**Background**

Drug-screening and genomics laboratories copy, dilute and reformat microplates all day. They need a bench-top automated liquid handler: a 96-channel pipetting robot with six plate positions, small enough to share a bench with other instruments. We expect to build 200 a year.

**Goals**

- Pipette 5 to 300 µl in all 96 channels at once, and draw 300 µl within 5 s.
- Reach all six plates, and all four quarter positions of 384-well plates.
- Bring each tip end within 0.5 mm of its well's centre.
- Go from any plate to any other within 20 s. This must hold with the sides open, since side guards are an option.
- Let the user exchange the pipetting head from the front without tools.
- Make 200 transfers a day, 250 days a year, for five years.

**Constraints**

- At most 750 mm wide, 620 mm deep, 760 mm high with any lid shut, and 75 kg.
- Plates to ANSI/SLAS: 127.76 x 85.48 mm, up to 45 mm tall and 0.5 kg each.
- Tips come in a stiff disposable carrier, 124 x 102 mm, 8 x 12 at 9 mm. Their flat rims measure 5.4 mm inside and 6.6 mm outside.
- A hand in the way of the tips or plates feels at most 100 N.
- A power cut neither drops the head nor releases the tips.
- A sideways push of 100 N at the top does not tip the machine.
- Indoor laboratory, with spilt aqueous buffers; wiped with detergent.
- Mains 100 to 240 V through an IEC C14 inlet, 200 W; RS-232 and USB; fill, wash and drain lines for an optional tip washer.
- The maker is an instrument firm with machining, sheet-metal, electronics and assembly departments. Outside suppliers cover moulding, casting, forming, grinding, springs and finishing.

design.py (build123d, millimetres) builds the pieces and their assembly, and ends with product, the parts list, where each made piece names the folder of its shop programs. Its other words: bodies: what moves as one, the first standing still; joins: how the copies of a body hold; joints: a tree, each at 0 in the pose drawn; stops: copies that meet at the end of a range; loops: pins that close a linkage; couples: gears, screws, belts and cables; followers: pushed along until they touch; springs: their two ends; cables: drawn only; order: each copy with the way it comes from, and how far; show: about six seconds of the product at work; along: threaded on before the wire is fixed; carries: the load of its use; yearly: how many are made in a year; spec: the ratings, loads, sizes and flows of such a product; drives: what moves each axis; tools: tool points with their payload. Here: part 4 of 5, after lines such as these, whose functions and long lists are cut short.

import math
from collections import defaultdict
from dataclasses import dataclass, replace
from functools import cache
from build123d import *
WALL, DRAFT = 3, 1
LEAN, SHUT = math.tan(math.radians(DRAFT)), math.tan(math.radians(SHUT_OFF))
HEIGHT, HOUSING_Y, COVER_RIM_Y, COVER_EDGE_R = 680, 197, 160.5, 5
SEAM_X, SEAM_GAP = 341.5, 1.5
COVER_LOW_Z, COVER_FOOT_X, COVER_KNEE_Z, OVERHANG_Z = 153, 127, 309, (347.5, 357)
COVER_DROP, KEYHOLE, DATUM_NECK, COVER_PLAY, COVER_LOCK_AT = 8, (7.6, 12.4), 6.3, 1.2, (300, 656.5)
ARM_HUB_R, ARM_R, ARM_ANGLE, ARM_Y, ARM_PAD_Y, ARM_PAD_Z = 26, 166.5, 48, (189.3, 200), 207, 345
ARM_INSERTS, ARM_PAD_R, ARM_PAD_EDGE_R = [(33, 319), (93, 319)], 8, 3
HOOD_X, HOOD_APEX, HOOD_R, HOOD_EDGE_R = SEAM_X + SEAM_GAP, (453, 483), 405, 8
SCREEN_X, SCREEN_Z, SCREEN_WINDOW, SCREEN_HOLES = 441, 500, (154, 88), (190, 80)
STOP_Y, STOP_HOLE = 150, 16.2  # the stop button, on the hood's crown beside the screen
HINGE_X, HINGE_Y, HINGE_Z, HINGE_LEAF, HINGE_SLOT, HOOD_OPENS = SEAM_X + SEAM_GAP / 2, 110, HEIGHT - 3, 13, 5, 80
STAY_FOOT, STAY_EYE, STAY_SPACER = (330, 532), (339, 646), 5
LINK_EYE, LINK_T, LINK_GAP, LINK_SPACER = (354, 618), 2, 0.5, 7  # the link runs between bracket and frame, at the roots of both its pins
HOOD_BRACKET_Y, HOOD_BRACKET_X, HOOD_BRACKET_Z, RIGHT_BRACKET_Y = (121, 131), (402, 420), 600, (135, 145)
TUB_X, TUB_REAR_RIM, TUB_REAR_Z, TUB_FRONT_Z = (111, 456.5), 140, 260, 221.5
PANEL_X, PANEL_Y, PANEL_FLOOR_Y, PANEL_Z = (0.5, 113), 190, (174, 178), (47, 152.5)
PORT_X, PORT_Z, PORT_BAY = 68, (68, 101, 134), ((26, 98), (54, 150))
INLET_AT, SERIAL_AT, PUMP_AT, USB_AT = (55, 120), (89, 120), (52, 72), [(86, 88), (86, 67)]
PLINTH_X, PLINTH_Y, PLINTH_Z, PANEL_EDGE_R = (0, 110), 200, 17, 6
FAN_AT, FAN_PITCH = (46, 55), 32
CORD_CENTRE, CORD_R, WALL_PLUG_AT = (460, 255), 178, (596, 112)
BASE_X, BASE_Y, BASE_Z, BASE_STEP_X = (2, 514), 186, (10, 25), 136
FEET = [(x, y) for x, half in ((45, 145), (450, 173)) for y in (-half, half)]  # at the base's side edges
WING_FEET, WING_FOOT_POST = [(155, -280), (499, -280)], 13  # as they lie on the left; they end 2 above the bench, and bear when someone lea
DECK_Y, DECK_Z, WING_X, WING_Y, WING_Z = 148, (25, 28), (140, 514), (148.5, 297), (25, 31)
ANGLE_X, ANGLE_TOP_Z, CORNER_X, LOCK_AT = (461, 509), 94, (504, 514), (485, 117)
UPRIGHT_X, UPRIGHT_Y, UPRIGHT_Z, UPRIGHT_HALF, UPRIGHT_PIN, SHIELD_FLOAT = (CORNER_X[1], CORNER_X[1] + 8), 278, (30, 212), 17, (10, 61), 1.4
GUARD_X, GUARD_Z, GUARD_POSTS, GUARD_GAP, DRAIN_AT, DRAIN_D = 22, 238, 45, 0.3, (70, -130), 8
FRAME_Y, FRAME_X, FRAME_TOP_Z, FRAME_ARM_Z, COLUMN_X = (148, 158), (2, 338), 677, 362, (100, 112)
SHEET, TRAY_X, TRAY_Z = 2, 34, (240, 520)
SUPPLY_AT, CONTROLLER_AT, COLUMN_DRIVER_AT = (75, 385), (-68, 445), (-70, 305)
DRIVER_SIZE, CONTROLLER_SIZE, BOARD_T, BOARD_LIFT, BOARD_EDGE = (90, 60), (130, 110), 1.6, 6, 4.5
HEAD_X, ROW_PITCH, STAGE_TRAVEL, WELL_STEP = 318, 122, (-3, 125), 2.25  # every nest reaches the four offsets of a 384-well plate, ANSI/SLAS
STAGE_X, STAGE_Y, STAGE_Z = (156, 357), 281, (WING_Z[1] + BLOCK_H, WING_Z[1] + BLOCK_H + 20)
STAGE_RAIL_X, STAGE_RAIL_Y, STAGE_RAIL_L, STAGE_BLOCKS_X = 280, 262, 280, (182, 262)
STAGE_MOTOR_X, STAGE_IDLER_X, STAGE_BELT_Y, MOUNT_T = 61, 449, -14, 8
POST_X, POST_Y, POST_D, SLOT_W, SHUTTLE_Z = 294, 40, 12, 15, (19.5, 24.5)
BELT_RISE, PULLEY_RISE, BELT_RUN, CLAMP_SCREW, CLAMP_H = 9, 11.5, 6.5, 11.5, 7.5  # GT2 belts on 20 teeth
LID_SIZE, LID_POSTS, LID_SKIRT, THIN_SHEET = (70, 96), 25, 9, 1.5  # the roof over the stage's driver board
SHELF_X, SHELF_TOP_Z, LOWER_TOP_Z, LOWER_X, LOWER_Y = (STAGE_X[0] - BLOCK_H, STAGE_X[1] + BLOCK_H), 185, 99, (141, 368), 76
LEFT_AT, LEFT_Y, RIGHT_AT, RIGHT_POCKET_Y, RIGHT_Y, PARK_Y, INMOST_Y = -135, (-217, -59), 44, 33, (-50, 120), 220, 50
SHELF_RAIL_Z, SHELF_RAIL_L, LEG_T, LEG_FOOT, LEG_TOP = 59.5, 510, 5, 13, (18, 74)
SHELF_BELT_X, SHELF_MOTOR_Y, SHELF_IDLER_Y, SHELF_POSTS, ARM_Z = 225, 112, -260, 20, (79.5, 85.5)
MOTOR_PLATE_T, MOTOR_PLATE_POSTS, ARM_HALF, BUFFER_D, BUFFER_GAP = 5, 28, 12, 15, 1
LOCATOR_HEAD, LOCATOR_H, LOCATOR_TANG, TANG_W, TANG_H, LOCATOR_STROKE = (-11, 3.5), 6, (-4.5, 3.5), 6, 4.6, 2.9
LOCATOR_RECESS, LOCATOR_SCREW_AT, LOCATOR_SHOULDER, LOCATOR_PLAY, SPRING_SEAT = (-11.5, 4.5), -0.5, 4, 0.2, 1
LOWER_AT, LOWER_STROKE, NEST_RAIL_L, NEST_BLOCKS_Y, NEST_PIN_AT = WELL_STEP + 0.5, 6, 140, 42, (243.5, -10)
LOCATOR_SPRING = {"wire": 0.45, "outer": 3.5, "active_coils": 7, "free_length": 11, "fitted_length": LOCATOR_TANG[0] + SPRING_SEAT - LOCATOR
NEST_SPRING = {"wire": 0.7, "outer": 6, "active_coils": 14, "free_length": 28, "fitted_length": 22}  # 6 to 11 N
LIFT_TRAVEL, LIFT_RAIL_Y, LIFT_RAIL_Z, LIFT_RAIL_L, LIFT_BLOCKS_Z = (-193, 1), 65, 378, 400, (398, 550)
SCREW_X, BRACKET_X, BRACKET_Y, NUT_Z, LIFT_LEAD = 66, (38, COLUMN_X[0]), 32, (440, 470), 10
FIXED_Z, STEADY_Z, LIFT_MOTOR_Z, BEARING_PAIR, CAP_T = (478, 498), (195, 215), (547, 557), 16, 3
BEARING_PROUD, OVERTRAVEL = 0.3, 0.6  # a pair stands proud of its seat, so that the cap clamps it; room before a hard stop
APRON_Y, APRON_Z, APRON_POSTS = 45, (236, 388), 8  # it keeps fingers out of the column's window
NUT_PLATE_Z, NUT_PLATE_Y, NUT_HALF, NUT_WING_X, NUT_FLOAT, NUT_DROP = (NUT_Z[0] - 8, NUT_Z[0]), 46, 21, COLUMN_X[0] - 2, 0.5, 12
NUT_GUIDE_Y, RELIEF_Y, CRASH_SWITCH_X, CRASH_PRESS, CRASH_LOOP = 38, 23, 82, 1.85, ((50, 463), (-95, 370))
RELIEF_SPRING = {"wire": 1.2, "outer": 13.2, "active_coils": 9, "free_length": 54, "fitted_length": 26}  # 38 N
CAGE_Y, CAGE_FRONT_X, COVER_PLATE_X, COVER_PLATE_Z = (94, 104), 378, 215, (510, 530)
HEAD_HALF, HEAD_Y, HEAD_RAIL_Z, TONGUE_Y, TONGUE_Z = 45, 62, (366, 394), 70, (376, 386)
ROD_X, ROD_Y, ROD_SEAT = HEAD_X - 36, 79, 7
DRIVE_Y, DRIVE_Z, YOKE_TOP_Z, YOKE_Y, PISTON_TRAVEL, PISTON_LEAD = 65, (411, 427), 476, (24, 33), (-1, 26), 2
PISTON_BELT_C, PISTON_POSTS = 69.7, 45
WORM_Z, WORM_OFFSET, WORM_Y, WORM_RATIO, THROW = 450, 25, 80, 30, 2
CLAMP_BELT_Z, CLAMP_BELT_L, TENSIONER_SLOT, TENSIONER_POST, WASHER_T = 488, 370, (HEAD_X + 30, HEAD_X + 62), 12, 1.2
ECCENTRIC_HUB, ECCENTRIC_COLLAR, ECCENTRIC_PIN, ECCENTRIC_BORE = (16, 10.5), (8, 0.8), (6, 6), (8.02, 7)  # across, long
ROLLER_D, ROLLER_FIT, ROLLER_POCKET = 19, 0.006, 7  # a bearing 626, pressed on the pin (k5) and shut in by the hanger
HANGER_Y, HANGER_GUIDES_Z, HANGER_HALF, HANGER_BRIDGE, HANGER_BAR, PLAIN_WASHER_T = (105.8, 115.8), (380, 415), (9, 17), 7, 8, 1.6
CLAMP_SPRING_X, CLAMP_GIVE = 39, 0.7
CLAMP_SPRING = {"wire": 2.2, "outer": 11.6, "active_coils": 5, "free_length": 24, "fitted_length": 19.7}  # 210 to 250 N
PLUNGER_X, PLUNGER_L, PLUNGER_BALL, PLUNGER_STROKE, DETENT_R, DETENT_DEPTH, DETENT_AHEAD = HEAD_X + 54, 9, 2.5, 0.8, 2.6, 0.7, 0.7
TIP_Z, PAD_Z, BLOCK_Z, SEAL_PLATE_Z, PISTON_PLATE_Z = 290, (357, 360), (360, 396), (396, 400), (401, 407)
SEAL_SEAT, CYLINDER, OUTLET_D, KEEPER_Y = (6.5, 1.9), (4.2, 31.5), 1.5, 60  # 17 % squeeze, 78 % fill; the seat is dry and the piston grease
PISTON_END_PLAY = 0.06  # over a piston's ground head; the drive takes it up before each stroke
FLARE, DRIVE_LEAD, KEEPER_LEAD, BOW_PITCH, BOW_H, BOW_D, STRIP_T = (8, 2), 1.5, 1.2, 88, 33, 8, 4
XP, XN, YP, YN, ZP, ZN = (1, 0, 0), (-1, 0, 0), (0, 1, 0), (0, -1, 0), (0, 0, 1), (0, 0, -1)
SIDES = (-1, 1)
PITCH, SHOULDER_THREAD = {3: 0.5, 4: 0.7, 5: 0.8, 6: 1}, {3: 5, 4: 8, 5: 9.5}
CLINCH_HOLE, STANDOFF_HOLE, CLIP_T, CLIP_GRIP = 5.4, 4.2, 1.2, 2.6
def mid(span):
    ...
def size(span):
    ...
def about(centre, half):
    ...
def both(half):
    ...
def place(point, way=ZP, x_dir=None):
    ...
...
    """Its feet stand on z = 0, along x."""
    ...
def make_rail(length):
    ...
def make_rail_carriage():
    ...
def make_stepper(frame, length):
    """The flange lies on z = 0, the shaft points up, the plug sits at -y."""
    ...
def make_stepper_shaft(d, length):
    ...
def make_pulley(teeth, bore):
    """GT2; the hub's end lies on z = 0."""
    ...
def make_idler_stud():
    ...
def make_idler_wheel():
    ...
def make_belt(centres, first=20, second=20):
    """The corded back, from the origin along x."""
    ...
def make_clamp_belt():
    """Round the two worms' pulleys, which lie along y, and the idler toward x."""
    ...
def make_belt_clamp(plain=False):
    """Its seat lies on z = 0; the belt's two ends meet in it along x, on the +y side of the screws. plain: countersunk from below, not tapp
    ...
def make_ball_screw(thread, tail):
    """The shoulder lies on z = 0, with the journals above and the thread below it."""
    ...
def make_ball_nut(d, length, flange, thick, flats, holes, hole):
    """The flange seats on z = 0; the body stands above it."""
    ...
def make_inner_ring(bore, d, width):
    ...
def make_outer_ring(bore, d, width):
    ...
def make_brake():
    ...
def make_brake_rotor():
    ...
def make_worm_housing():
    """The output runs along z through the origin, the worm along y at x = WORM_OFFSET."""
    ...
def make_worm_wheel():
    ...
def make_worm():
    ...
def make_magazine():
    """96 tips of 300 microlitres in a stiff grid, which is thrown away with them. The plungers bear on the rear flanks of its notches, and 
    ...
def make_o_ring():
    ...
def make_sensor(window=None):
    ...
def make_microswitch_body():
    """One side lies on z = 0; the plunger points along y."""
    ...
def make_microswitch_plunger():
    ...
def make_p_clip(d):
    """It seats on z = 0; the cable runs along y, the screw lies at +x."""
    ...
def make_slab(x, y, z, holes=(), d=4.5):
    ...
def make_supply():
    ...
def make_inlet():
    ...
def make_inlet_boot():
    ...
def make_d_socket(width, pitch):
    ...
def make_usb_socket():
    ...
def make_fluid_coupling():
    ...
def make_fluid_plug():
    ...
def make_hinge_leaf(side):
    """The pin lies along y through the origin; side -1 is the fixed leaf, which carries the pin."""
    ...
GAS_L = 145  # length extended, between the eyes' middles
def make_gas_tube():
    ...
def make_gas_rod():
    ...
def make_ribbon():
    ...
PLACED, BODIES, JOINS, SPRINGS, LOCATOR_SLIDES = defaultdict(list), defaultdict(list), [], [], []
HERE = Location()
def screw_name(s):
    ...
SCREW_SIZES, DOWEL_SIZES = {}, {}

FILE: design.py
class Bench:
    """A list of steps; what is built on one bench can be mounted on another."""

    def __init__(self, body="frame", name=None):
        self.body, self.name, self.steps = body, name, []

    def copies(self, piece, places, body=None):
        names = [f"{piece}-{len(PLACED[piece]) + k + 1}" for k in range(len(places))]
        PLACED[piece] += places
        BODIES[body or self.body] += names
        return names

    def step(self, names, way=None, travel=80):
        self.steps.append({"put": names, "from": list(way), "travel": travel} if way else {"put": names})
        return names

    def put(self, piece, way=None, places=(HERE,), travel=80, body=None):
        return self.step(self.copies(piece, list(places), body), way, travel)

    def unit(self, parts, way=None, travel=80):
        return self.step([self.copies(piece, [at], body)[0] for piece, at, body in parts], way, travel)

    def screw(self, *patterns, body=None, travel=0, path=None):
        names = []
        for s in patterns:
            SCREW_SIZES[screw_name(s)] = (s.kind, s.d, s.length)
            names += self.put(screw_name(s), tuple(-v for v in s.way), s.seats(), travel or s.length + 12, body)
            if path:
                self.steps[-1] = {"put": self.steps[-1]["put"], "path": path}
        return names

    def spacers(self, pattern, length, body=None):
        return self.put(f"Spacer M{pattern.d}x{length}", tuple(-v for v in pattern.way), pattern.seats(0), length + 10, body)

    def inserts(self, host, pattern):
        join(self.put(f"Insert M{pattern.d}", tuple(-v for v in pattern.way), pattern.seats(0), 12), host, "press")  # knurled and melted in

    def dowels(self, host, *patterns, body=None):
        for p in patterns:
            name = f"Dowel {p.d}x{p.length}"
            DOWEL_SIZES[name] = (p.d, p.length)
            join(self.put(name, tuple(-v for v in p.way), p.seats(p.proud - p.length), p.length + 4, body), host, "press")

    def spring(self, piece, sizes, at, way, start, end):
        """It presses from the body start, at its foot, on the body end."""
        name, = self.put(piece, way, [at], 20, start)
        SPRINGS.append({"copy": name, "from": [start, list(on(at, 0, 0, 0))], "to": [end, list(on(at, 0, 0, sizes["fitted_length"]))]})

    def locators(self, places):
        for at in places:
            body = f"locator {len(LOCATOR_SLIDES) + 1}"
            LOCATOR_SLIDES.append((body, self.body, at))
            sprung = Bench(body, body)
            sprung.put("Locator", None, [at])
            sprung.spring("Locator spring", LOCATOR_SPRING, at * place((LOCATOR_RECESS[0], 0, -TANG_H / 2), XP), tuple(-at.x_axis.direction), self.body, body)
            self.mount(sprung, ZP, 20)
            self.screw(replace(LOCATOR_SCREW, spots=[on(at, *LOCATOR_SCREW.spots[0])]), body=body)

    def wind(self, piece, at, body=None):
        self.steps.append({"put": self.copies(piece, [at], body), "in_place": "threaded"})
        return self.steps[-1]["put"][0]

    def mount(self, other, way=None, travel=200, **more):
        self.steps.append({"group": other.name, "steps": other.steps})
        self.step(["@" + other.name], way, travel)
        self.steps[-1].update(more)

    def sensor(self, pattern, piece="Home switch"):
        a, b = (Vector(s) for s in pattern.spots)
        up = -Vector(pattern.way)
        if pattern.grip > 8:
            self.spacers(pattern, pattern.grip - 8)
        self.put(piece, tuple(up), [place((a + b) / 2 + up * (pattern.grip - 8), tuple(up), b - a)], 20)
        self.screw(pattern)

    def clips(self, *clips):
        for clip in clips:
            self.put(f"P-clip {clip.d}", clip.up, [place(clip.at, clip.up, clip.tab)], 15)
            self.screw(clip.screw)

    def clinch(self, host, *patterns):
        join(self.put("Clinch nut", ZP, [Pos(*s[:2], ANGLE_Z) for p in patterns for s in p.spots], 8), host, "press")

    def earth(self, stud, tail):
        """A screw of its own, with lug, lock washer and nut; gives the end of the lug."""
        self.screw(stud)
        at = place(stud.spots[0], stud.way, tail)
        for piece, rise in (("Earth lug", 0), ("Lock washer", 0.8), ("Nut M4", 1.3)):
            self.put(piece, stud.way, [at * Pos(0, 0, rise)], 12)
        return tuple((at * Pos(12, 0, 0.8)).position)

    def board(self, piece, pattern, x_dir, body=None, sheet=None, lid=None):
        """On spacers, or on standoffs that are pressed into a sheet; the same screws hold a lid over it."""
        up, rise = -Vector(pattern.way), 0 if sheet else BOARD_LIFT
        if sheet:
            join(self.put("Standoff", pattern.way, pattern.seats(-BOARD_LIFT - SHEET), 12), sheet, "press")
        else:
            self.spacers(pattern, BOARD_LIFT, body)
        centre = sum((Vector(s) for s in pattern.spots), Vector()) / 4
        self.put(piece, tuple(up), [place(centre + up * rise, tuple(up), x_dir)], 30, body)
        if lid:
            self.put(f"Spacer M3x{LID_POSTS}", tuple(up), pattern.seats(rise + BOARD_T), 30)
            self.put(lid, tuple(up), travel=30)
        self.screw(pattern, body=body)
        return PLACED[piece][-1]

    def motor(self, piece, at, rotor, way=None):
        return self.unit([(piece, at, None), (piece + " shaft", at, rotor)], way)

    def pulley(self, teeth, bore, at, rotor, way):
        self.put(f"Pulley {teeth}x{bore}", way, [at], 40, rotor)
        self.set_screw(at * Pos(0, bore / 2 - 0.5, 3.5), rotor)

    def set_screw(self, tip, body):
        top = tip * Pos(0, 4, 0) * Rot(-90, 0, 0)
        self.put("Set screw", tuple(round(v, 6) for v in top.z_axis.direction), [top], 20, body)

    def bearings(self, name, at, rotor, way, shaft):
        join(self.unit([(name + " inner ring", at, rotor), (name + " outer ring", at, None)], way, 60)[:1], shaft, "press")  # the journals are k5

    def fixed_end(self, x, top, rotor, shaft, screws):
        for z in (top - BEARING_PAIR, top - BEARING_PAIR / 2):
            self.bearings("Angular bearing", Pos(x, 0, z), rotor, ZP, shaft)
        self.put("Bearing cap", ZP, [Pos(x, 0, top)])
        self.screw(screws)
        self.put("Bearing spacer", ZP, [Pos(x, 0, top)], body=rotor)
        for rise in (5, 10):  # two thin nuts, jammed
            self.put("Lock nut", ZP, [Pos(x, 0, top + rise)], body=rotor)


def join(names, host, how):
    JOINS.extend([name, host, how] for name in names)


def on(at, *point):
    return tuple((at * Pos(*point)).position)


def turn_about(point, axis, angle=180):
    return Pos(*point) * Location((0, 0, 0), axis, angle) * Pos(*(-v for v in point))


def across(span):
    """A left piece that also serves on the right."""
    return [HERE, Pos(0, sum(span), 0)]


OPPOSITE = turn_about((mid(STAGE_X), 0, 0), ZP)
robot = Bench()

# Base with the stage's belt
robot.put("Base")
robot.dowels("Base-1", *WING_DOWELS)
robot.put("Foot", ZN, [Pos(x, y, BASE_Z[0]) for x, y in FEET], 30)
drive = Bench(name="stage motor")
at = place(STAGE_MOTOR_AT, ZN, XN)
drive.motor("Large stepper", at, "stage rotor")
drive.pulley(20, 8, at * Pos(0, 0, MOUNT_T + BELT_RISE - PULLEY_RISE), "stage rotor", ZN)
drive.put("Motor mount", ZN)
drive.screw(STAGE_MOTOR_SCREWS)
robot.mount(drive, ZP, 60)
robot.screw(MOUNT_SCREWS)
deck = Bench(name="deck")
deck.put("Deck")
join(deck.put("Slot rim", ZP, [Pos(POST_X + mid(STAGE_TRAVEL), y, DECK_Z[1]) for y in both(POST_Y)], 30), "Deck-1", "glue")
at = place(STAGE_IDLER_SCREW.spots[0], ZN)
deck.unit([("Idler stud", at, None), ("Idler wheel", at, "stage idler")], ZN)
deck.screw(STAGE_IDLER_SCREW)
robot.mount(deck, ZP, 60)
robot.screw(DECK_SCREWS)
robot.clips(DECK_CLIP)
shuttle = Bench("stage", "shuttle")
shuttle.put("Shuttle")
shuttle.put("Drive post", ZP, [Pos(*s) for s in SHUTTLE_SCREWS.spots])
shuttle.screw(SHUTTLE_SCREWS)
robot.mount(shuttle, ZN, 60)
robot.wind("Stage belt", Pos(STAGE_MOTOR_X, STAGE_BELT_Y, DECK_Z[0] - BELT_RISE))
robot.put("Stage belt clamp", ZN, [Pos(POST_X, STAGE_BELT_Y + CLAMP_SCREW, SHUTTLE_Z[0]) * Rot(0, 0, 180)], 30, "stage")
robot.screw(SHUTTLE_CLAMP_SCREWS, body="stage")
robot.put("Belly plate", ZN)
robot.screw(BELLY_SCREWS)
robot.put("Floor wing", ZP, [HERE, turn_about((0, 0, mid(WING_Z)), XP)])
robot.screw(*WING_SCREWS)
robot.sensor(STAGE_HOME)
robot.dowels("Floor wing-1", STAGE_RAIL_DOWELS)
robot.put("Stage rail", ZP, [Pos(STAGE_RAIL_X, y, WING_Z[1]) for y in both(STAGE_RAIL_Y)])
robot.screw(*STAGE_RAIL_SCREWS)
for x in STAGE_BLOCKS_X:
    robot.put("Rail carriage", XP, [Pos(x, y, WING_Z[1]) for y in both(STAGE_RAIL_Y)], 300, "stage")

# Stage with its shelves
stage = Bench("stage", "stage")
stage.put("Stage plate")
stage.dowels("Stage plate-1", STAGE_DOWELS, *SHELF_RAIL_DOWELS, NEST_RAIL_DOWELS, NEST_PIN)
stage.put("Nest rail", ZP, [Pos(mid(STAGE_X), 0, STAGE_Z[1]) * Rot(0, 0, 90)], 30)
stage.screw(NEST_RAIL_SCREWS)
for y, way in zip(about(LOWER_AT, NEST_BLOCKS_Y), (YN, YP)):
    stage.put("Rail carriage", way, [Pos(mid(STAGE_X), y, STAGE_Z[1]) * Rot(0, 0, 90)], 80, "lower nests")
SHELVES = ("left shelf", "right shelf")
for k, shelf in enumerate(SHELVES):
    turn, out = (HERE, OPPOSITE)[k], (XN, XP)[k]
    stage.put("Shelf rail", out, [place((STAGE_X[k], 0, SHELF_RAIL_Z), out)], 30)
    stage.screw(SHELF_RAIL_SCREWS[k])
    for y, body, way in zip(FOOT_Y, SHELVES, (YN, YP)):
        stage.put("Rail carriage", way, [place((STAGE_X[k], y, SHELF_RAIL_Z), out)], 280, body)
    stage.put("Shelf buffer", out, [place(p, (XP, XN)[k]) for p in STAGE_BUFFERS[2 * k : 2 * k + 2]], 30)
    at = turn * place(SHELF_IDLER_SCREWS[0].spots[0])
    stage.unit([("Idler stud", at, None), ("Idler wheel", at, shelf + " idler")], ZP)
    stage.screw(SHELF_IDLER_SCREWS[k])
    stage.sensor(SHELF_HOMES[k])
    drive = Bench("stage", shelf + " motor")
    drive.put("Motor plate", None, [turn * Pos(*SHELF_MOTOR_AT) * Pos(0, 0, -MOTOR_PLATE_T)])
    at = turn * place(SHELF_MOTOR_AT, ZN, XP)
    drive.motor("Small stepper", at, shelf + " rotor", ZP)
    drive.screw(SHELF_MOTOR_SCREWS[k])
    drive.pulley(20, 5, at * Pos(0, 0, SHELF_POSTS + MOTOR_PLATE_T - BELT_RISE - PULLEY_RISE), shelf + " rotor", ZN)
    stage.spacers(SHELF_POST_SCREWS[k], SHELF_POSTS)
    stage.mount(drive, ZP, 60)
    stage.screw(SHELF_POST_SCREWS[k])
STAGE_BOARD = stage.board("Driver board", STAGE_DRIVER_SCREWS, YP, lid="Driver lid")
join(stage.put("Flat cable", ZP), "Stage plate-1", "glue")
stage.clips(STAGE_CLIP)
robot.mount(stage, ZP, 120)
robot.screw(*STAGE_BLOCK_SCREWS, POST_SCREWS, body="stage")
for k, shelf in enumerate(SHELVES):
    for j, out in enumerate((XN, XP)):
        leg = Bench(shelf, f"{shelf} leg {j + 1}")
        x = SHELF_X[j] - LEG_T * (j == 0) + LEG_T * (k == 0)
        leg.dowels(leg.put("Leg", None, [place((x, (LEFT_AT, RIGHT_AT)[k], 0), (XN, XP)[k], (YN, YP)[k])])[0], LEG_FOOT_DOWELS[k][j])
        robot.mount(leg, out, 30)
        robot.screw(LEG_BLOCK_SCREWS[k][j], body=shelf)
    # The open belt goes round both wheels, its ends are laid into the clamp, and the arm closes it
    shift = HERE if k == 0 else Pos(0, sum(FOOT_Y), 0) * OPPOSITE
    robot.put("Belt clamp", ZP, [shift * Pos(CLAMP_X[0], FOOT_Y[0], ARM_Z[0]) * Rot(0, 0, -90)], 60, shelf)
    robot.wind("Shelf belt", (HERE, OPPOSITE)[k] * Pos(SHELF_BELT_X, SHELF_IDLER_Y, STAGE_Z[1] + BELT_RISE) * Rot(0, 0, 90), "stage")
    robot.put("Belt arm", ZP, [shift], 120, shelf)
    robot.screw(BELT_CLAMP_SCREWS[k], BELT_ARM_SCREWS[k], body=shelf)
robot.put("Draw bar", ZP, body="lower nests")
robot.spring("Nest spring", NEST_SPRING, place((NEST_PIN_AT[0], NEST_SPRING_Y[0], LOWER_Z[0] + NEST_SPRING["outer"] / 2), YP), ZP, "stage", "lower nests")
nests = Bench("lower nests", "lower nests")
nests.dowels(nests.put("Lower nests")[0], NEST_DOWELS)
nests.locators(LOCATORS[2])
robot.mount(nests, ZP, 120)
robot.screw(LOWER_SCREWS, body="lower nests")
for k, shelf in enumerate(SHELVES):
    nests = Bench(shelf, shelf)
    plate, = nests.put(shelf.capitalize())
    nests.locators(LOCATORS[k])
    if k == 0:
        nests.screw(*DATUM_SCREWS)
    robot.mount(nests, ZP, 60)
    robot.dowels(plate, *LEG_TOP_DOWELS[k], body=shelf)
    robot.screw(*LEG_TOP_SCREWS[k], body=shelf)

# Column with the lift's screw
column = Bench(name="column")
column.put("Column plate")
column.dowels("Column plate-1", COLUMN_DOWELS, LIFT_RAIL_DOWELS)
column.put("Lift rail", XP, [place((COLUMN_X[1], y, LIFT_RAIL_Z), XP, ZP) for y in both(LIFT_RAIL_Y)])
column.screw(*LIFT_RAIL_SCREWS)
for z in LIFT_BLOCKS_Z:
    column.put("Rail carriage", ZP, [place((COLUMN_X[1], y, z), XP, ZP) for y in both(LIFT_RAIL_Y)], 320, "lift")
column.sensor(LIFT_HOME)
column.clips(COLUMN_CLIP)
column.put("Tube block", XP)
column.screw(TUBE_BLOCK_SCREWS)
LIFT_SHOULDER = FIXED_Z[1] + BEARING_PROUD - BEARING_PAIR
screw = Bench(name="lift screw")
screw.unit([("Lift screw", Pos(SCREW_X, 0, LIFT_SHOULDER), "lift rotor"), ("Lift nut", Pos(SCREW_X, 0, NUT_PLATE_Z[0]), "nut")])
screw.put("Nut plate", ZP, travel=120, body="nut")
screw.screw(LIFT_NUT_SCREWS, body="nut")
for y in both(RELIEF_Y):
    screw.spring("Relief spring", RELIEF_SPRING, Pos(SCREW_X, y, NUT_Z[0]), ZP, "nut", "lift")
holder = Bench("lift", "nut bracket")
holder.put("Nut bracket")
holder.unit([("Crash switch body", CRASH_SWITCH_AT, None), ("Crash switch plunger", CRASH_SWITCH_AT * Pos(0, -CRASH_PRESS, 0), "crash switch")], YN, 20)
holder.screw(CRASH_SCREWS)
holder.clips(NUT_CLIP)
screw.mount(holder, ZP, 120)
screw.screw(NUT_GUIDES, body="lift")
screw.put("Fixed bearing block", ZP)
screw.fixed_end(SCREW_X, FIXED_Z[1] + BEARING_PROUD, "lift rotor", "Lift screw-1", LIFT_CAP_SCREWS)
screw.bearings("Steady bearing", Pos(SCREW_X, 0, STEADY_Z[1] - 7), "lift rotor", ZN, "Lift screw-1")
screw.put("Steady bearing block", ZN)
at = place((SCREW_X, 0, STEADY_Z[0]), ZN)
screw.unit([("Brake", at, None), ("Brake rotor", at * Rot(0, 0, 180), "lift rotor")], ZN)
screw.screw(BRAKE_SCREWS)
join(["Lift screw-1", "Large stepper shaft-2"], screw.put("Lift coupling", ZP, [Pos(SCREW_X, 0, LIFT_SHOULDER + 38)], body="lift rotor")[0], "clamp")
screw.put("Motor shelf", ZP)
screw.motor("Large stepper", place(LIFT_MOTOR_AT, ZN, XN), "lift rotor", ZP)
screw.screw(LIFT_MOTOR_SCREWS)
column.mount(screw, XN, 150)
column.screw(FIXED_SCREWS, STEADY_SCREWS, MOTOR_SHELF_SCREWS)
plate = Bench("lift", "lift plate")
plate.dowels(plate.put("Lift plate")[0], LIFT_DOWELS)
plate.spacers(APRON_SCREWS, APRON_POSTS)
plate.put("Apron", XN)
plate.screw(APRON_SCREWS)
column.mount(plate, XP, 80)
column.screw(*LIFT_BLOCK_SCREWS, NUT_BRACKET_SCREWS, body="lift")
CAGE_BOARD = column.board("Driver board", CAGE_DRIVER_SCREWS, YP, "lift")
robot.mount(column, ZP, 260)
robot.screw(COLUMN_FOOT_SCREWS)

# Cage with the piston drive and the clamp
cage = Bench("lift", "cage")
PISTON_SHOULDER = COVER_PLATE_Z[1] + BEARING_PROUD - BEARING_PAIR
cage.unit([("Piston screw", Pos(HEAD_X, 0, PISTON_SHOULDER), "piston screw"), ("Piston nut", place((HEAD_X, 0, YOKE_TOP_Z), ZN), "pistons")])
cage.put("Yoke", ZN, body="pistons")
cage.screw(PISTON_NUT_SCREWS, body="pistons")
top = Bench("lift", "cover plate")
top.put("Cover plate")
top.put("Buffer", ZN, [Pos(*p) for p in PISTON_BUFFERS], 30)
top.put("Pivot washer", ZP, TENSIONER_SCREW.seats(TENSIONER_SCREW.grip - WASHER_T), 10)
top.screw(TENSIONER_SCREW)
top.put("Pivot washer", ZN, TENSIONER_SCREW.seats(TENSIONER_POST), 30)
top.put(f"Spacer M4x{TENSIONER_POST}", ZN, TENSIONER_SCREW.seats(0), 30)
at = place(TENSIONER_SCREW.spots[0], ZN)
top.unit([("Idler stud", at, None), ("Idler wheel", at, "clamp idler")], ZN, 30)
top.clips(*CAGE_CLIPS)
top.sensor(PISTON_HOME, "Side home switch")
cage.mount(top, ZP, 120)
cage.fixed_end(HEAD_X, COVER_PLATE_Z[1] + BEARING_PROUD, "piston screw", "Piston screw-1", PISTON_CAP_SCREWS)
PISTON_BELT_Z = PISTON_SHOULDER + 36 + PULLEY_RISE
cage.pulley(40, 8, Pos(HEAD_X, 0, PISTON_BELT_Z - PULLEY_RISE), "piston screw", ZP)
drive = Bench("lift", "piston motor")
drive.put("Motor plate", None, [Pos(*PISTON_MOTOR_AT) * Pos(0, 0, -MOTOR_PLATE_T) * Rot(0, 0, 90)])
at = place(PISTON_MOTOR_AT, ZN, YP)
drive.motor("Small stepper", at, "piston rotor", ZP)
drive.screw(PISTON_MOTOR_SCREWS)
drive.pulley(20, 5, at * Pos(0, 0, PISTON_MOTOR_AT[2] - PISTON_BELT_Z - PULLEY_RISE), "piston rotor", ZN)
cage.spacers(PISTON_POST_SCREWS, PISTON_POSTS)
cage.mount(drive, ZP, 80)
cage.screw(PISTON_POST_SCREWS)
cage.wind("Piston belt", Pos(PISTON_MOTOR_AT[0], 0, PISTON_BELT_Z))
plate = Bench("pistons", "drive plate")
plate.put("Drive plate")
join(plate.put("Ball bush", ZP, [Pos(ROD_X, y, DRIVE_Z[0]) for y in both(ROD_Y)]), "Drive plate-1", "glue")
HALF_TURN = turn_about((HEAD_X, 0, 0), ZP)
plate.put("Claw", ZN, [HERE, HALF_TURN])
plate.screw(*CLAW_SCREWS)
cage.mount(plate, ZN, 80)
cage.screw(YOKE_SCREWS, body="pistons")
ROD_L = COVER_PLATE_Z[0] - HEAD_RAIL_Z[1] + 2 * ROD_SEAT + 5
cage.put("Guide rod", ZN, [Pos(ROD_X, y, HEAD_RAIL_Z[1] - ROD_SEAT) for y in both(ROD_Y)], 160)
for k, (side, out, inward) in enumerate((("left", YN, YP), ("right", YP, YN))):
    y = SIDES[k] * WORM_Y
    box = Bench("lift", side + " gearbox")
    at, up = place((HEAD_X, y, WORM_Z), out, XP), Rot(0, 0, 180 * k)
    worm = at * place((WORM_OFFSET, 0, 0), YP, ZP)  # the right gearbox is the left one turned over, and is driven by its other input
    box.unit([("Worm housing", at, None), ("Worm wheel", at * up, side + " eccentric"), ("Worm", worm, side + " worm")])
    box.pulley(20, 5, Pos(HEAD_X + WORM_OFFSET, y, CLAMP_BELT_Z - PULLEY_RISE) * Rot(0, 0, -90), side + " worm", ZP)
    crank, hub = Bench(side + " eccentric", side + " crank"), at * up * Pos(0, 0, 14.7)
    eccentric, = crank.put("Eccentric", None, [hub])
    roller = hub * Pos(0, THROW, ECCENTRIC_HUB[1] + ECCENTRIC_COLLAR[1])
    join(crank.unit([("Roller inner ring", roller, None), ("Roller outer ring", roller, side + " roller")], out, 20)[:1], eccentric, "press")
    box.mount(crank, out, 30)
    box.set_screw(hub * Pos(0, 3.5, 3.5), side + " eccentric")
    wall = Bench("lift", side + " wall")
    wall.put("Cage wall", None, across(CAGE_Y)[k : k + 1])
    wall.put("Head rail", inward, [(HERE, HALF_TURN)[k]])
    wall.dowels(f"Head rail-{k + 1}", HEAD_RAIL_DOWELS[k])
    wall.screw(HEAD_RAIL_SCREWS[k])
    if k == 0:
        wall.spacers(READER_SCREW, READER_POST)
        wall.put("RFID reader", XN, READER_SCREW.seats(READER_POST))
        wall.screw(READER_SCREW)
    wall.mount(box, inward, 60)
    wall.screw(WORM_SCREWS[k])
    if k == 1:
        wall.sensor(CLAMP_HOME, "Side home switch")
    cage.mount(wall, ZN, 180)
    cage.screw(COVER_PLATE_SCREWS[k])
cage.wind("Clamp belt", Pos(HEAD_X + WORM_OFFSET, 0, CLAMP_BELT_Z))

drive = Bench("lift", "clamp motor")  # it closes the left worm's line, so it follows the belt
drive.put("Motor plate", None, [Pos(*CLAMP_MOTOR_AT) * Pos(0, 0, -MOTOR_PLATE_T)])
_, shaft = drive.motor("Small stepper", place(CLAMP_MOTOR_AT, ZN, XP), "left worm", ZP)
drive.screw(CLAMP_MOTOR_SCREWS)
join([shaft, "Worm-1"], drive.put("Clamp coupling", ZN, [Pos(CLAMP_MOTOR_AT[0], -WORM_Y, CLAMP_BELT_Z + 7)], body="left worm")[0], "clamp")
cage.mount(drive, ZP, 80)
cage.screw(CLAMP_PLATE_SCREWS)
HANGERS = ("left hanger", "right hanger")
for k, out in enumerate((YN, YP)):
    cage.put("Washer M6", out, HANGER_GUIDES[k].seats(0), 20)
    cage.put("Hanger", out, [(HERE, HALF_TURN)[k]], 30, HANGERS[k])
    cage.screw(HANGER_GUIDES[k])
robot.mount(cage, XP, 260)
robot.dowels("Lift plate-1", *CAGE_DOWELS, body="lift")
robot.screw(*CAGE_SCREWS, body="lift")

# Head and tips
head = Bench("lift", "head")
head.put("Cylinder block")
head.dowels("Cylinder block-1", SEAL_DOWELS, CENTRING_PINS)
join(head.put("Pad", ZN), "Cylinder block-1", "glue")
join(head.put("RFID tag", XN, [place((HEAD_SPAN[0], TAG_Y, mid(HEAD_RAIL_Z)), XN)]), "Cylinder block-1", "glue")
head.put("O-ring", ZP, channel_places(BLOCK_Z[1] - SEAL_SEAT[1] / 2), 10)
head.put("Seal plate", ZP)
head.screw(SEAL_SCREWS)
head.put("Piston plate", ZP, body="pistons")
head.put("Piston", ZP, channel_places(PISTON_PLATE_Z[1] - PISTON_END_PLAY), 50, "pistons")
head.put("Keeper", ZP, body="pistons")
head.screw(KEEPER_SCREWS, body="pistons")
handle = Bench("lift", "handle")
handle.put("Head handle")
handle.put("Bow", XP, [place((HEAD_SPAN[1] + STRIP_T, 0, mid(HEAD_RAIL_Z)), XP)])
handle.screw(BOW_SCREWS)
head.mount(handle, XP, 80)
head.screw(HANDLE_SCREWS)
robot.mount(head, XP, 120)
robot.screw(HEAD_LOCKS, body="lift")
robot.screw(KEEPER_LOCKS, body="pistons", travel=27)
# The frame is hung with a magazine in it, which centres it on the head; later ones slide in under the pins, with the clamp open
tips = Bench("magazine", "magazine frame")
tips.put("Magazine frame")
join(tips.put("Tip magazine", XP, travel=130), "Magazine frame-1", "rests")
# The plungers are set against the magazine's notches; their balls give way when it is drawn out
BALL_IN = DETENT_Y - math.sqrt((DETENT_R - PLUNGER_BALL / 2) ** 2 - DETENT_AHEAD**2) - (RECESS_Y + PLUNGER_BALL / 2 - PLUNGER_STROKE)
for body, side, out, inward in zip(("left detent", "right detent"), SIDES, (YN, YP), (YP, YN)):
    at = place((PLUNGER_X, side * RECESS_Y, mid(FLANGE_Z)), inward)
    tips.unit([("Plunger body", at, None), ("Plunger ball", at * Pos(0, 0, -BALL_IN), body)], out, 60)
robot.mount(tips, ZN, 40)
for hanger, pattern in zip(HANGERS, HANGER_SCREWS):
    for at in pattern.seats(CLAMP_GIVE + HANGER_BAR):
        robot.spring("Clamp spring", CLAMP_SPRING, at, ZP, hanger, "magazine")
    robot.put("Washer M6", ZP, pattern.seats(pattern.grip - PLAIN_WASHER_T), 20, "magazine")
    robot.screw(pattern, body="magazine")

# Side frames, panels and electrics
for k, out in enumerate((YN, YP)):
    side = Bench(name=("left", "right")[k] + " frame")
    side.put("Side frame", None, across(FRAME_Y)[k : k + 1])
    side.put("Plinth", out, [(HERE, turn_about((mid(PLINTH_X), 0, 0), ZP))[k]])
    side.screw(PLINTH_SCREWS[k])
    side.put(("Port panel", "Connector panel")[k], out)
    side.screw(PANEL_SCREWS[k])
    side.sensor(SHIELD_SWITCHES[k], "Shield switch")
    if k == 0:
        spots = [place((PORT_X, -PANEL_FLOOR_Y[1], z), YN) for z in PORT_Z]
        for coupling, plug in zip(side.put("Fluid coupling", out, spots, 40), side.put("Fluid plug", out, spots, 30)):
            join([plug], coupling, "press")  # held by the coupling's thumb latch
    else:
        spot = lambda p, x_dir=XP: place((p[0], PANEL_FLOOR_Y[1], p[1]), YP, x_dir)
        side.put("Mains inlet", out, [spot(INLET_AT, XN)], 40)
        side.put("Serial socket", out, [spot(SERIAL_AT, ZP)], 30)
        side.put("Pump socket", out, [spot(PUMP_AT)], 30)
        side.screw(INLET_SCREWS, SOCKET_SCREWS)
        join(side.put("Inlet boot", YN, [spot(INLET_AT, XN)], 40), "Mains inlet-1", "press")
        spots = [spot(p) for p in USB_AT]
        side.put("USB socket", out, spots, 40)
        PANEL_LUG = side.earth(PANEL_EARTH, ZP)
        side.sensor(HOOD_SWITCH, "Hood switch")
        side.clips(*FRAME_CLIPS)
    side.put("Panel nut", (YP, YN)[k], [s * Pos(0, 0, -size(PANEL_FLOOR_Y) - 2.5) for s in spots], 40)
    if k == 0:
        side.spacers(GUARD_SCREWS, GUARD_POSTS)
        side.put("Splash guard", YP, travel=60)
        side.screw(GUARD_SCREWS)
    robot.mount(side, out, 120)
    robot.screw(COLUMN_SCREWS[k], FRAME_FOOT_SCREWS[k])
tray = Bench(name="board tray")
tray.put("Board tray")
CONTROLLER = tray.board("Controller board", CONTROLLER_SCREWS, YN, sheet="Board tray-1")
COLUMN_BOARD = tray.board("Driver board", COLUMN_DRIVER_SCREWS, YN, sheet="Board tray-1")
tray.put("Power supply", XN, [place((TRAY_X, *SUPPLY_AT), XN, ZN)])
tray.put("Lock washer", XP, SUPPLY_SCREWS.seats(SHEET), 10)
tray.screw(SUPPLY_SCREWS)
TRAY_LUG = tray.earth(TRAY_EARTH, YP)
robot.mount(tray, XN, 100)
robot.screw(*TRAY_SCREWS)

# Hood
STAY_Y, LINK_Y = -mid((HOOD_BRACKET_Y[1], FRAME_Y[0])), FRAME_Y[0] - LINK_GAP
STAY_WAY, LINK_WAY = (tuple(Vector(x - STAY_FOOT[0], 0, z - STAY_FOOT[1]).normalized()) for x, z in (STAY_EYE, LINK_EYE))
hinges = Bench("hood", "hinge bar")
hinges.put("Hinge bar")
hinges.put("Hood bracket", ZN, [Pos(0, y - BRACKETS_Y[0], 0) for y in BRACKETS_Y])
hinges.screw(*BRACKET_TOP_SCREWS)
for y in both(HINGE_Y):
    hinges.unit([("Hinge fixed leaf", Pos(HINGE_X, y, HINGE_Z), "frame"), ("Hinge moving leaf", Pos(HINGE_X, y, HINGE_Z), None)], ZP)
hinges.screw(HOOD_LEAF_SCREWS)
hinges.put(f"Spacer M6x{STAY_SPACER}", YN, STAY_EYE_SCREW.seats(0), 20)
at = place((STAY_EYE[0], STAY_Y, STAY_EYE[1]), YP, -Vector(STAY_WAY))
hinges.unit([("Stay tube", at, "stay tube"), ("Stay rod", at * Pos(STAY_SHUT - GAS_L, 0, 0), "stay rod")], YN, 20)
hinges.put("Check link", YP, [place((LINK_EYE[0], LINK_Y, LINK_EYE[1]), YN, -Vector(LINK_WAY))], 20, "check link")
hinges.put(f"Spacer M6x{LINK_SPACER}", YP, LINK_EYE_SCREW.seats(LINK_EYE_SCREW.grip - LINK_SPACER), 20)
hinges.screw(STAY_EYE_SCREW, LINK_EYE_SCREW)
robot.put("Front beam", ZP)
robot.screw(*BEAM_SCREWS)
robot.clips(*BEAM_CLIPS)
hood = Bench("hood", "hood")
hood.put("Hood")
hood.inserts("Hood-1", HINGE_BAR_SCREWS)
hood.inserts("Hood-1", BRACKET_FOOT_SCREWS)
hood.inserts("Hood-1", SCREEN_SCREWS)
hood.put("Touch screen", XN, [place((SCREEN_X - 8, 0, SCREEN_Z), XP)], 140)
hood.screw(SCREEN_SCREWS)
join(hood.put("Switch magnet", ZP, [place((HOOD_X + 8, FRAME_Y[0] - 4, OVERHANG_Z[1] + WALL + 16 * LEAN), (-2 * LEAN, 0, 1), (1, 0, 2 * LEAN))], 30), "Hood-1", "glue")
at = place((HOOD_APEX[0], STOP_Y, HOOD_APEX[1]), XP)
hood.unit([("Stop button body", at, None), ("Stop button head", at, None)], XP, 30)
hood.put("Stop button nut", XN, [at * Pos(0, 0, 1.88 - WALL)], 20)
hood.put("Stop button contacts", XN, [at], 40)
hood.mount(hinges, XN, 200)
hood.screw(HINGE_BAR_SCREWS, BRACKET_FOOT_SCREWS)
robot.mount(hood, XP, 160)
robot.screw(FIXED_LEAF_SCREWS)
for side, pattern, length, rise in zip(SIDES, (STAY_FOOT_SCREW, LINK_FOOT_SCREW), (STAY_SPACER, LINK_SPACER), (0, LINK_FOOT_SCREW.grip - LINK_SPACER)):
    robot.put(f"Spacer M6x{length}", XN, pattern.seats(rise), 40)
    HOOD_STOP, = robot.screw(pattern, path=[[0, -side * (pattern.length + SHOULDER_THREAD[pattern.d] + 0.3), 0], [-50, 0, 0], [0, side * 100, 0]])

# Covers, tub and shield
for k, (side, out, inward) in enumerate((("Left", YN, YP), ("Right", YP, YN))):
    cover = Bench(name=side.lower() + " cover")
    cover.put(side + " cover")
    cover.inserts(side + " cover-1", COVER_STUDS[k])
    join(cover.put("Foam washer", inward, COVER_STUDS[k].seats(0), 20), side + " cover-1", "glue")
    cover.screw(COVER_STUDS[k])
    y = SIDES[k] * (COVER_RIM_Y + 6)
    join(cover.put("Hood bumper", XP, [place((SEAM_X - 6 * LEAN, y, OVERHANG_Z[1] + 3.2), (1, SIDES[k] * LEAN, 0), (-SIDES[k] * LEAN, 1, 0))], 20), side + " cover-1", "glue")
    arm = Bench(side.lower() + " arm", side.lower() + " shield arm")
    arm.put(side + " arm")
    arm.inserts(side + " arm-1", ARM_SCREWS[k])
    join(arm.put("Insert M4", out, [place((x, SIDES[k] * ARM_PAD_Y, z), out) for x, z in ARM_INSERTS], 12), side + " arm-1", "press")
    cover.mount(arm, out, 40)
    cover.put("Pivot washer", inward, ARM_SCREWS[k].seats(0), 40, arm.body)
    cover.screw(ARM_SCREWS[k], body=arm.body)
    robot.mount(cover, path=[[0, 0, COVER_DROP], [0, SIDES[k] * 80, 0]])
    end = Bench(name=side.lower() + " tub end")
    end.put("Side channel", None, [(HERE, turn_about((CHANNEL_X, 0, 0), ZP))[k]])
    end.clinch(f"Side channel-{k + 1}", CHANNEL_SCREWS[k])
    end.put("Corner block", inward, [(HERE, turn_about((mid(CORNER_X), 0, 0), ZP))[k]])
    end.screw(CORNER_SCREWS[k], CORNER_TOP_SCREWS[k])
    end.dowels(f"Corner block-{k + 1}", SHIELD_DOWELS[k])
    shell = Bench(name=side.lower() + " tub shell")
    shell.put(side + " tub end")
    shell.inserts(side + " tub end-1", TUB_SCREWS[k])
    clip = place((TUB_X[0] + WALL + LEAN * 20.5, SIDES[k] * (HOUSING_Y + 21), 216), (1, -SIDES[k] * LEAN, 0), (LEAN, SIDES[k], 0))
    join(shell.put("Cable clip", inward, [clip * Rot(0, 0, 180 * (1 - k))], 40), side + " tub end-1", "glue")
    if k == 1:
        shell.inserts("Right tub end-1", TAB_SCREW)
        shell.put("Seam tab", inward, travel=20)
        shell.screw(TAB_SCREW)
    end.mount(shell, out, 160)
    end.screw(TUB_SCREWS[k])
    robot.mount(end, out, 200)
    robot.screw(CHANNEL_SCREWS[k])
    feet = [Pos(x, -SIDES[k] * y, WING_Z[0] - WING_FOOT_POST) for x, y in WING_FEET]
    robot.put(f"Spacer M6x{WING_FOOT_POST}", ZN, feet, 30)
    robot.put("Wing foot", ZN, feet, 40)
lid = Bench(name="top panel")
lid.put("Top panel")
lid.put("Fan guard", ZP, [Pos(*FAN_AT, HEIGHT)])
lid.put("Fan", ZN, [Pos(*FAN_AT, FRAME_TOP_Z - 10)])
lid.screw(FAN_SCREWS)
lid.put("Nut M3", ZN, [place(s, ZN) for s in FAN_SCREWS.spots], 20)
robot.mount(lid, ZP, 60)
robot.screw(*TOP_SCREWS, *COVER_LOCKS)
rear = Bench(name="rear panel")
rear.put("Rear panel")
REAR_LUG = rear.earth(REAR_EARTH, ZP)
robot.mount(rear, XN, 80)
robot.screw(*REAR_SCREWS)
robot.put("Spacer M4x3", ZP, LOCK_SCREW.seats(size(DECK_Z)), 20)
angle = Bench(name="front angle")
angle.put("Front angle")
angle.clinch("Front angle-1", *ANGLE_SCREWS)
robot.mount(angle, XP, 80)
robot.screw(*ANGLE_SCREWS, LOCK_SCREW)
ANGLE_LUG = robot.earth(ANGLE_EARTH, XP)  # the shield's earth strap
shield = Bench(name="shield")
shield.put("Tub front")
for pattern in (*UPRIGHT_SCREWS, WINDOW_SCREWS):
    shield.inserts("Tub front-1", pattern)
shield.put("Upright", XN, [HERE, Pos(0, 2 * UPRIGHT_Y, 0)])
shield.screw(*UPRIGHT_SCREWS)
shield.put("Window", XN)
shield.put("Left window bar", XN)
shield.put("Right window bar", XN)
sill = Bench(name="sill bar")
sill.put("Sill bar")
sill.put("Small earth lug", YN, [place(SILL_EARTH.spots[0], YN, ZN)], 12)
sill.screw(SILL_EARTH)
shield.mount(sill, XN, 80)
shield.screw(WINDOW_SCREWS)
shield.put("Bar plate", XN, travel=30)
shield.screw(BAR_PLATE_SCREWS)
robot.mount(shield, XP, 120)
for pattern, inward in zip(SHIELD_SCREWS, (1, -1)):
    robot.screw(pattern, path=[[-22, 0, 0], [0, 45 * inward, 0], [0, 0, 220]])
join(robot.put("Cord socket", YP, PLACED["Mains inlet"][:1], 40), "Mains inlet-1", "press")  # held by its contacts' springs
robot.put("Wall plug", ZP, [Pos(*WALL_PLUG_AT, 0) * Rot(0, 0, -28)], 40)


def copies(piece, shape):
    return [at * shape for at in PLACED[piece]]


if __name__ == "__main__":
    assembly = Compound(children=[
        *copies("Base", make_base()),  # Base
        *copies("Dowel 3x10", make_dowel(*DOWEL_SIZES["Dowel 3x10"])),  # Dowel 3x10

        *copies("Dowel 3x12", make_dowel(*DOWEL_SIZES["Dowel 3x12"])),  # Dowel 3x12
        *copies("Dowel 3x16", make_dowel(*DOWEL_SIZES["Dowel 3x16"])),  # Dowel 3x16
        *copies("Dowel 4x16", make_dowel(*DOWEL_SIZES["Dowel 4x16"])),  # Dowel 4x16
        *copies("Dowel 4x20", make_dowel(*DOWEL_SIZES["Dowel 4x20"])),  # Dowel 4x20
        *copies("Dowel 4x24", make_dowel(*DOWEL_SIZES["Dowel 4x24"])),  # Dowel 4x24
        *copies("Dowel 6x40", make_dowel(*DOWEL_SIZES["Dowel 6x40"])),  # Dowel 6x40
        *copies("Foot", make_rubber_foot(25, 10, 6, 12)),  # Foot
        *copies("Wing foot", make_rubber_foot(25, 10, 6, 20)),  # Wing foot
        *copies("Large stepper", make_stepper(23, 56)),  # Large stepper
        *copies("Large stepper shaft", make_stepper_shaft(8, 21)),  # Large stepper shaft
        *copies("Pulley 20x8", make_pulley(20, 8)),  # Pulley 20x8
        *copies("Set screw", make_set_screw(4)),  # Set screw
        *copies("Motor mount", make_motor_mount()),  # Motor mount
        *copies("Cap screw M5x12", make_screw(*SCREW_SIZES["Cap screw M5x12"])),  # Cap screw M5x12
        *copies("Cap screw M5x16", make_screw(*SCREW_SIZES["Cap screw M5x16"])),  # Cap screw M5x16
        *copies("Deck", make_deck()),  # Deck
        *copies("Slot rim", make_slot_rim()),  # Slot rim
        *copies("Idler stud", make_idler_stud()),  # Idler stud
        *copies("Idler wheel", make_idler_wheel()),  # Idler wheel
        *copies("Button screw M4x8", make_screw(*SCREW_SIZES["Button screw M4x8"])),  # Button screw M4x8
        *copies("Button screw M4x10", make_screw(*SCREW_SIZES["Button screw M4x10"])),  # Button screw M4x10
        *copies("P-clip 5", make_p_clip(5)),  # P-clip 5
        *copies("Button screw M4x12", make_screw(*SCREW_SIZES["Button screw M4x12"])),  # Button screw M4x12
        *copies("Shuttle", make_shuttle()),  # Shuttle
        *copies("Belt clamp", make_belt_clamp()),  # Belt clamp
        *copies("Stage belt clamp", make_belt_clamp(plain=True)),  # Stage belt clamp
        *copies("Countersunk screw M3x10", make_screw(*SCREW_SIZES["Countersunk screw M3x10"])),  # Countersunk screw M3x10
        *copies("Drive post", make_drive_post()),  # Drive post
        *copies("Countersunk screw M4x12", make_screw(*SCREW_SIZES["Countersunk screw M4x12"])),  # Countersunk screw M4x12
        *copies("Stage belt", make_belt(STAGE_IDLER_X - STAGE_MOTOR_X)),  # Stage belt
        *copies("Belly plate", make_belly_plate()),  # Belly plate
        *copies("Floor wing", make_wing()),  # Floor wing
        *copies("Cap screw M5x20", make_screw(*SCREW_SIZES["Cap screw M5x20"])),  # Cap screw M5x20
        *copies("Spacer M3x3", make_sleeve(3.2, 6, 3)),  # Spacer M3x3
        *copies("Home switch", make_sensor("top")),  # Home switch
        *copies("Cap screw M3x16", make_screw(*SCREW_SIZES["Cap screw M3x16"])),  # Cap screw M3x16
        *copies("Stage rail", make_rail(STAGE_RAIL_L)),  # Stage rail
        *copies("Cap screw M3x10", make_screw(*SCREW_SIZES["Cap screw M3x10"])),  # Cap screw M3x10
        *copies("Rail carriage", make_rail_carriage()),  # Rail carriage
        *copies("Stage plate", make_stage_plate()),  # Stage plate
        *copies("Shelf rail", make_rail(SHELF_RAIL_L)),  # Shelf rail
        *copies("Buffer", make_rubber_foot(10, 8, 4, 10)),  # Buffer
        *copies("Shelf buffer", make_shelf_buffer()),  # Shelf buffer
        *copies("Cap screw M4x16", make_screw(*SCREW_SIZES["Cap screw M4x16"])),  # Cap screw M4x16
        *copies("Cap screw M3x12", make_screw(*SCREW_SIZES["Cap screw M3x12"])),  # Cap screw M3x12
        *copies("Motor plate", make_motor_plate()),  # Motor plate
        *copies("Small stepper", make_stepper(17, 40)),  # Small stepper
        *copies("Small stepper shaft", make_stepper_shaft(5, 24)),  # Small stepper shaft
        *copies("Cap screw M3x8", make_screw(*SCREW_SIZES["Cap screw M3x8"])),  # Cap screw M3x8
        *copies("Pulley 20x5", make_pulley(20, 5)),  # Pulley 20x5
        *copies("Spacer M5x20", make_sleeve(5.2, 10, 20)),  # Spacer M5x20
        *copies("Cap screw M5x35", make_screw(*SCREW_SIZES["Cap screw M5x35"])),  # Cap screw M5x35
        *copies("Spacer M3x6", make_sleeve(3.2, 6, 6)),  # Spacer M3x6
        *copies("Driver board", make_driver_board()),  # Driver board
        *copies("Spacer M3x25", make_sleeve(3.2, 6, LID_POSTS)),  # Spacer M3x25
        *copies("Driver lid", make_driver_lid()),  # Driver lid
        *copies("Cap screw M3x40", make_screw(*SCREW_SIZES["Cap screw M3x40"])),  # Cap screw M3x40
        *copies("Flat cable", make_ribbon()),  # Flat cable
        *copies("Belt arm", make_belt_arm()),  # Belt arm
        *copies("Countersunk screw M3x12", make_screw(*SCREW_SIZES["Countersunk screw M3x12"])),  # Countersunk screw M3x12
        *copies("Shelf belt", make_belt(SHELF_MOTOR_Y - SHELF_IDLER_Y)),  # Shelf belt
        *copies("Lower nests", make_lower_nests()),  # Lower nests
        *copies("Locator", make_locator()),  # Locator
        *copies("Locator spring", make_spring(LOCATOR_SPRING)),  # Locator spring
        *copies("Shoulder screw 4x4", make_screw(*SCREW_SIZES["Shoulder screw 4x4"])),  # Shoulder screw 4x4
        *copies("Nest rail", make_rail(NEST_RAIL_L)),  # Nest rail
        *copies("Draw bar", make_draw_bar()),  # Draw bar
        *copies("Nest spring", make_spring(NEST_SPRING)),  # Nest spring
        *copies("Cap screw M4x35", make_screw(*SCREW_SIZES["Cap screw M4x35"])),  # Cap screw M4x35
        *copies("Right shelf", make_right_shelf()),  # Right shelf
        *copies("Leg", make_leg()),  # Leg
        *copies("Button screw M3x12", make_screw(*SCREW_SIZES["Button screw M3x12"])),  # Button screw M3x12
        *copies("Button screw M3x8", make_screw(*SCREW_SIZES["Button screw M3x8"])),  # Button screw M3x8
        *copies("Left shelf", make_left_shelf()),  # Left shelf
        *copies("Countersunk screw M3x8", make_screw(*SCREW_SIZES["Countersunk screw M3x8"])),  # Countersunk screw M3x8
        *copies("Button screw M3x4", make_screw(*SCREW_SIZES["Button screw M3x4"])),  # Button screw M3x4
        *copies("Column plate", make_column_plate()),  # Column plate
        *copies("Lift rail", make_rail(LIFT_RAIL_L)),  # Lift rail
        *copies("Tube block", make_tube_block()),  # Tube block
        *copies("Lift screw", make_ball_screw(LIFT_SHOULDER - STEADY_Z[1], 35)),  # Lift screw
        *copies("Lift nut", make_ball_nut(24, 30, 40, 10, (40, 30), LIFT_NUT_HOLES, 4.5)),  # Lift nut
        *copies("Nut bracket", make_nut_bracket()),  # Nut bracket
        *copies("Nut plate", make_nut_plate()),  # Nut plate
        *copies("Relief spring", make_spring(RELIEF_SPRING)),  # Relief spring
        *copies("Crash switch body", make_microswitch_body()),  # Crash switch body
        *copies("Crash switch plunger", make_microswitch_plunger()),  # Crash switch plunger
        *copies("Shoulder screw 6x20", make_screw(*SCREW_SIZES["Shoulder screw 6x20"])),  # Shoulder screw 6x20
        *copies("Fixed bearing block", make_fixed_bearing_block()),  # Fixed bearing block
        *copies("Angular bearing inner ring", make_inner_ring(10, 26, 8)),  # Angular bearing inner ring
        *copies("Angular bearing outer ring", make_outer_ring(10, 26, 8)),  # Angular bearing outer ring
        *copies("Bearing cap", make_bearing_cap()),  # Bearing cap
        *copies("Bearing spacer", make_sleeve(10.1, 14.5, 5)),  # Bearing spacer
        *copies("Lock nut", make_nut(10, 16, 5)),  # Lock nut
        *copies("Steady bearing inner ring", make_inner_ring(8, 22, 7)),  # Steady bearing inner ring
        *copies("Steady bearing outer ring", make_outer_ring(8, 22, 7)),  # Steady bearing outer ring
        *copies("Steady bearing block", make_steady_bearing_block()),  # Steady bearing block
        *copies("Brake", make_brake()),  # Brake
        *copies("Brake rotor", make_brake_rotor()),  # Brake rotor
        *copies("Cap screw M3x35", make_screw(*SCREW_SIZES["Cap screw M3x35"])),  # Cap screw M3x35
        *copies("Lift coupling", make_sleeve(8, 25, 28)),  # Lift coupling
        *copies("Motor shelf", make_motor_shelf()),  # Motor shelf
        *copies("Lift plate", make_lift_plate()),  # Lift plate
        *copies("Spacer M4x8", make_sleeve(4.2, 8, APRON_POSTS)),  # Spacer M4x8
        *copies("Apron", make_apron()),  # Apron
        *copies("Cap screw M6x25", make_screw(*SCREW_SIZES["Cap screw M6x25"])),  # Cap screw M6x25
        *copies("Cap screw M6x30", make_screw(*SCREW_SIZES["Cap screw M6x30"])),  # Cap screw M6x30
        *copies("Piston screw", make_ball_screw(64, 0)),  # Piston screw
        *copies("Piston nut", make_ball_nut(20, 23, 37, 5, (24, 37), PISTON_NUT_HOLES, 3.4)),  # Piston nut
        *copies("Yoke", make_yoke()),  # Yoke
        *copies("Cover plate", make_cover_plate()),  # Cover plate
        *copies("Cap screw M3x20", make_screw(*SCREW_SIZES["Cap screw M3x20"])),  # Cap screw M3x20
        *copies("Clamp coupling", make_sleeve(5, 16, 23)),  # Clamp coupling
        *copies("Pivot washer", make_sleeve(4.3, 20, WASHER_T)),  # Pivot washer
        *copies("Cap screw M4x40", make_screw(*SCREW_SIZES["Cap screw M4x40"])),  # Cap screw M4x40
        *copies("Spacer M4x12", make_sleeve(4.2, 8, 12)),  # Spacer M4x12
        *copies("P-clip 3", make_p_clip(3)),  # P-clip 3
        *copies("Pulley 40x8", make_pulley(40, 8)),  # Pulley 40x8
        *copies("Spacer M5x45", make_sleeve(5.2, 10, 45)),  # Spacer M5x45
        *copies("Cap screw M5x60", make_screw(*SCREW_SIZES["Cap screw M5x60"])),  # Cap screw M5x60
        *copies("Piston belt", make_belt(PISTON_BELT_C, 20, 40)),  # Piston belt
        *copies("Drive plate", make_drive_plate()),  # Drive plate
        *copies("Ball bush", make_sleeve(10.04, 19, 29)),  # Ball bush
        *copies("Claw", make_claw()),  # Claw
        *copies("Cap screw M3x25", make_screw(*SCREW_SIZES["Cap screw M3x25"])),  # Cap screw M3x25
        *copies("Guide rod", revolved([(0, 0), (4.5, 0), (5, 0.5), (5, ROD_L - 0.5), (4.5, ROD_L), (0, ROD_L)])),  # Guide rod
        *copies("Worm housing", make_worm_housing()),  # Worm housing
        *copies("Worm wheel", make_worm_wheel()),  # Worm wheel
        *copies("Worm", make_worm()),  # Worm
        *copies("Eccentric", make_eccentric()),  # Eccentric
        *copies("Roller inner ring", make_inner_ring(ECCENTRIC_PIN[0], ROLLER_D, ECCENTRIC_PIN[1])),  # Roller inner ring
        *copies("Roller outer ring", make_outer_ring(ECCENTRIC_PIN[0], ROLLER_D, ECCENTRIC_PIN[1])),  # Roller outer ring
        *copies("Cage wall", make_cage_wall()),  # Cage wall
        *copies("Head rail", make_head_rail()),  # Head rail
        *copies("Side home switch", make_sensor("side")),  # Side home switch
        *copies("Spacer M3x5", make_sleeve(3.2, 6, 5)),  # Spacer M3x5
        *copies("Spacer M4x6", make_sleeve(4.2, 8, READER_POST)),  # Spacer M4x6
        *copies("Countersunk screw M4x16", make_screw(*SCREW_SIZES["Countersunk screw M4x16"])),  # Countersunk screw M4x16
        *copies("RFID reader", make_slab((-10, 52), both(10), (0, 4), [(0, 0)])),  # RFID reader
        *copies("Cap screw M5x25", make_screw(*SCREW_SIZES["Cap screw M5x25"])),  # Cap screw M5x25
        *copies("Clamp belt", make_clamp_belt()),  # Clamp belt
        *copies("Hanger", make_hanger()),  # Hanger
        *copies("Washer M6", make_sleeve(6.4, 12, PLAIN_WASHER_T)),  # Washer M6
        *copies("Clamp spring", make_spring(CLAMP_SPRING)),  # Clamp spring
        *copies("Shoulder screw 6x30", make_screw(*SCREW_SIZES["Shoulder screw 6x30"])),  # Shoulder screw 6x30
        *copies("Magazine frame", make_magazine_frame()),  # Magazine frame
        *copies("Plunger body", make_plunger_body()),  # Plunger body
        *copies("Plunger ball", make_plunger_ball()),  # Plunger ball
        *copies("Cylinder block", make_cylinder_block()),  # Cylinder block
        *copies("Pad", make_pad()),  # Pad
        *copies("RFID tag", make_slab(both(3.5), both(6), (0, 1.5))),  # RFID tag
        *copies("O-ring", make_o_ring()),  # O-ring
        *copies("Seal plate", make_seal_plate()),  # Seal plate
        *copies("Piston plate", make_piston_plate()),  # Piston plate
        *copies("Piston", make_piston()),  # Piston
        *copies("Keeper", make_keeper()),  # Keeper
        *copies("Head handle", make_head_handle()),  # Head handle
        *copies("Bow", make_bow()),  # Bow
        *copies("Thumb screw M4x10", make_screw(*SCREW_SIZES["Thumb screw M4x10"])),  # Thumb screw M4x10
        *copies("Knurled screw M4x25", make_screw(*SCREW_SIZES["Knurled screw M4x25"])),  # Knurled screw M4x25
        *copies("Tip magazine", make_magazine()),  # Tip magazine
        *copies("Side frame", make_side_frame()),  # Side frame
        *copies("Plinth", make_plinth()),  # Plinth
        *copies("Port panel", make_port_panel()),  # Port panel
        *copies("Fluid coupling", make_fluid_coupling()),  # Fluid coupling
        *copies("Fluid plug", make_fluid_plug()),  # Fluid plug
        *copies("Panel nut", make_nut(12, 15, 2.5)),  # Panel nut
        *copies("Connector panel", make_connector_panel()),  # Connector panel
        *copies("Mains inlet", make_inlet()),  # Mains inlet
        *copies("Inlet boot", make_inlet_boot()),  # Inlet boot
        *copies("Serial socket", make_d_socket(17, 25)),  # Serial socket
        *copies("Pump socket", make_d_socket(25.3, 33.3)),  # Pump socket
        *copies("Button screw M3x6", make_screw(*SCREW_SIZES["Button screw M3x6"])),  # Button screw M3x6
        *copies("USB socket", make_usb_socket()),  # USB socket
        *copies("Earth lug", make_slab((-4, 14), both(4), (0, 0.8), [(0, 0)], 4.3)),  # Earth lug
        *copies("Lock washer", make_sleeve(4.3, 9, 0.5)),  # Lock washer
        *copies("Nut M4", make_nut(4, 7, 3.2)),  # Nut M4
        *copies("Hood switch", make_sensor()),  # Hood switch
        *copies("Splash guard", make_splash_guard()),  # Splash guard
        *copies("Cap screw M5x55", make_screw(*SCREW_SIZES["Cap screw M5x55"])),  # Cap screw M5x55
        *copies("Shield switch", make_sensor()),  # Shield switch
        *copies("Board tray", make_board_tray()),  # Board tray
        *copies("Standoff", make_sleeve(3, STANDOFF_HOLE, BOARD_LIFT + SHEET)),  # Standoff
        *copies("Controller board", make_controller_board()),  # Controller board
        *copies("Power supply", make_supply()),  # Power supply
        *copies("Button screw M4x6", make_screw(*SCREW_SIZES["Button screw M4x6"])),  # Button screw M4x6
        *copies("Hinge bar", make_hinge_bar()),  # Hinge bar
        *copies("Hood bracket", make_hood_bracket()),  # Hood bracket
        *copies("Hinge fixed leaf", make_hinge_leaf(-1)),  # Hinge fixed leaf
        *copies("Hinge moving leaf", make_hinge_leaf(1)),  # Hinge moving leaf
        *copies("Front beam", make_front_beam()),  # Front beam
        *copies("Spacer M6x5", make_sleeve(6.2, 12, STAY_SPACER)),  # Spacer M6x5
        *copies("Spacer M6x7", make_sleeve(6.2, 12, LINK_SPACER)),  # Spacer M6x7
        *copies("Spacer M6x13", make_sleeve(6.2, 12, WING_FOOT_POST)),  # Spacer M6x13
        *copies("Stay tube", make_gas_tube()),  # Stay tube
        *copies("Stay rod", make_gas_rod()),  # Stay rod
        *copies("Check link", make_check_link()),  # Check link
        *copies("Shoulder screw 6x12", make_screw(*SCREW_SIZES["Shoulder screw 6x12"])),  # Shoulder screw 6x12
        *copies("Button screw M4x20", make_screw(*SCREW_SIZES["Button screw M4x20"])),  # Button screw M4x20
        *copies("P-clip 4", make_p_clip(4)),  # P-clip 4
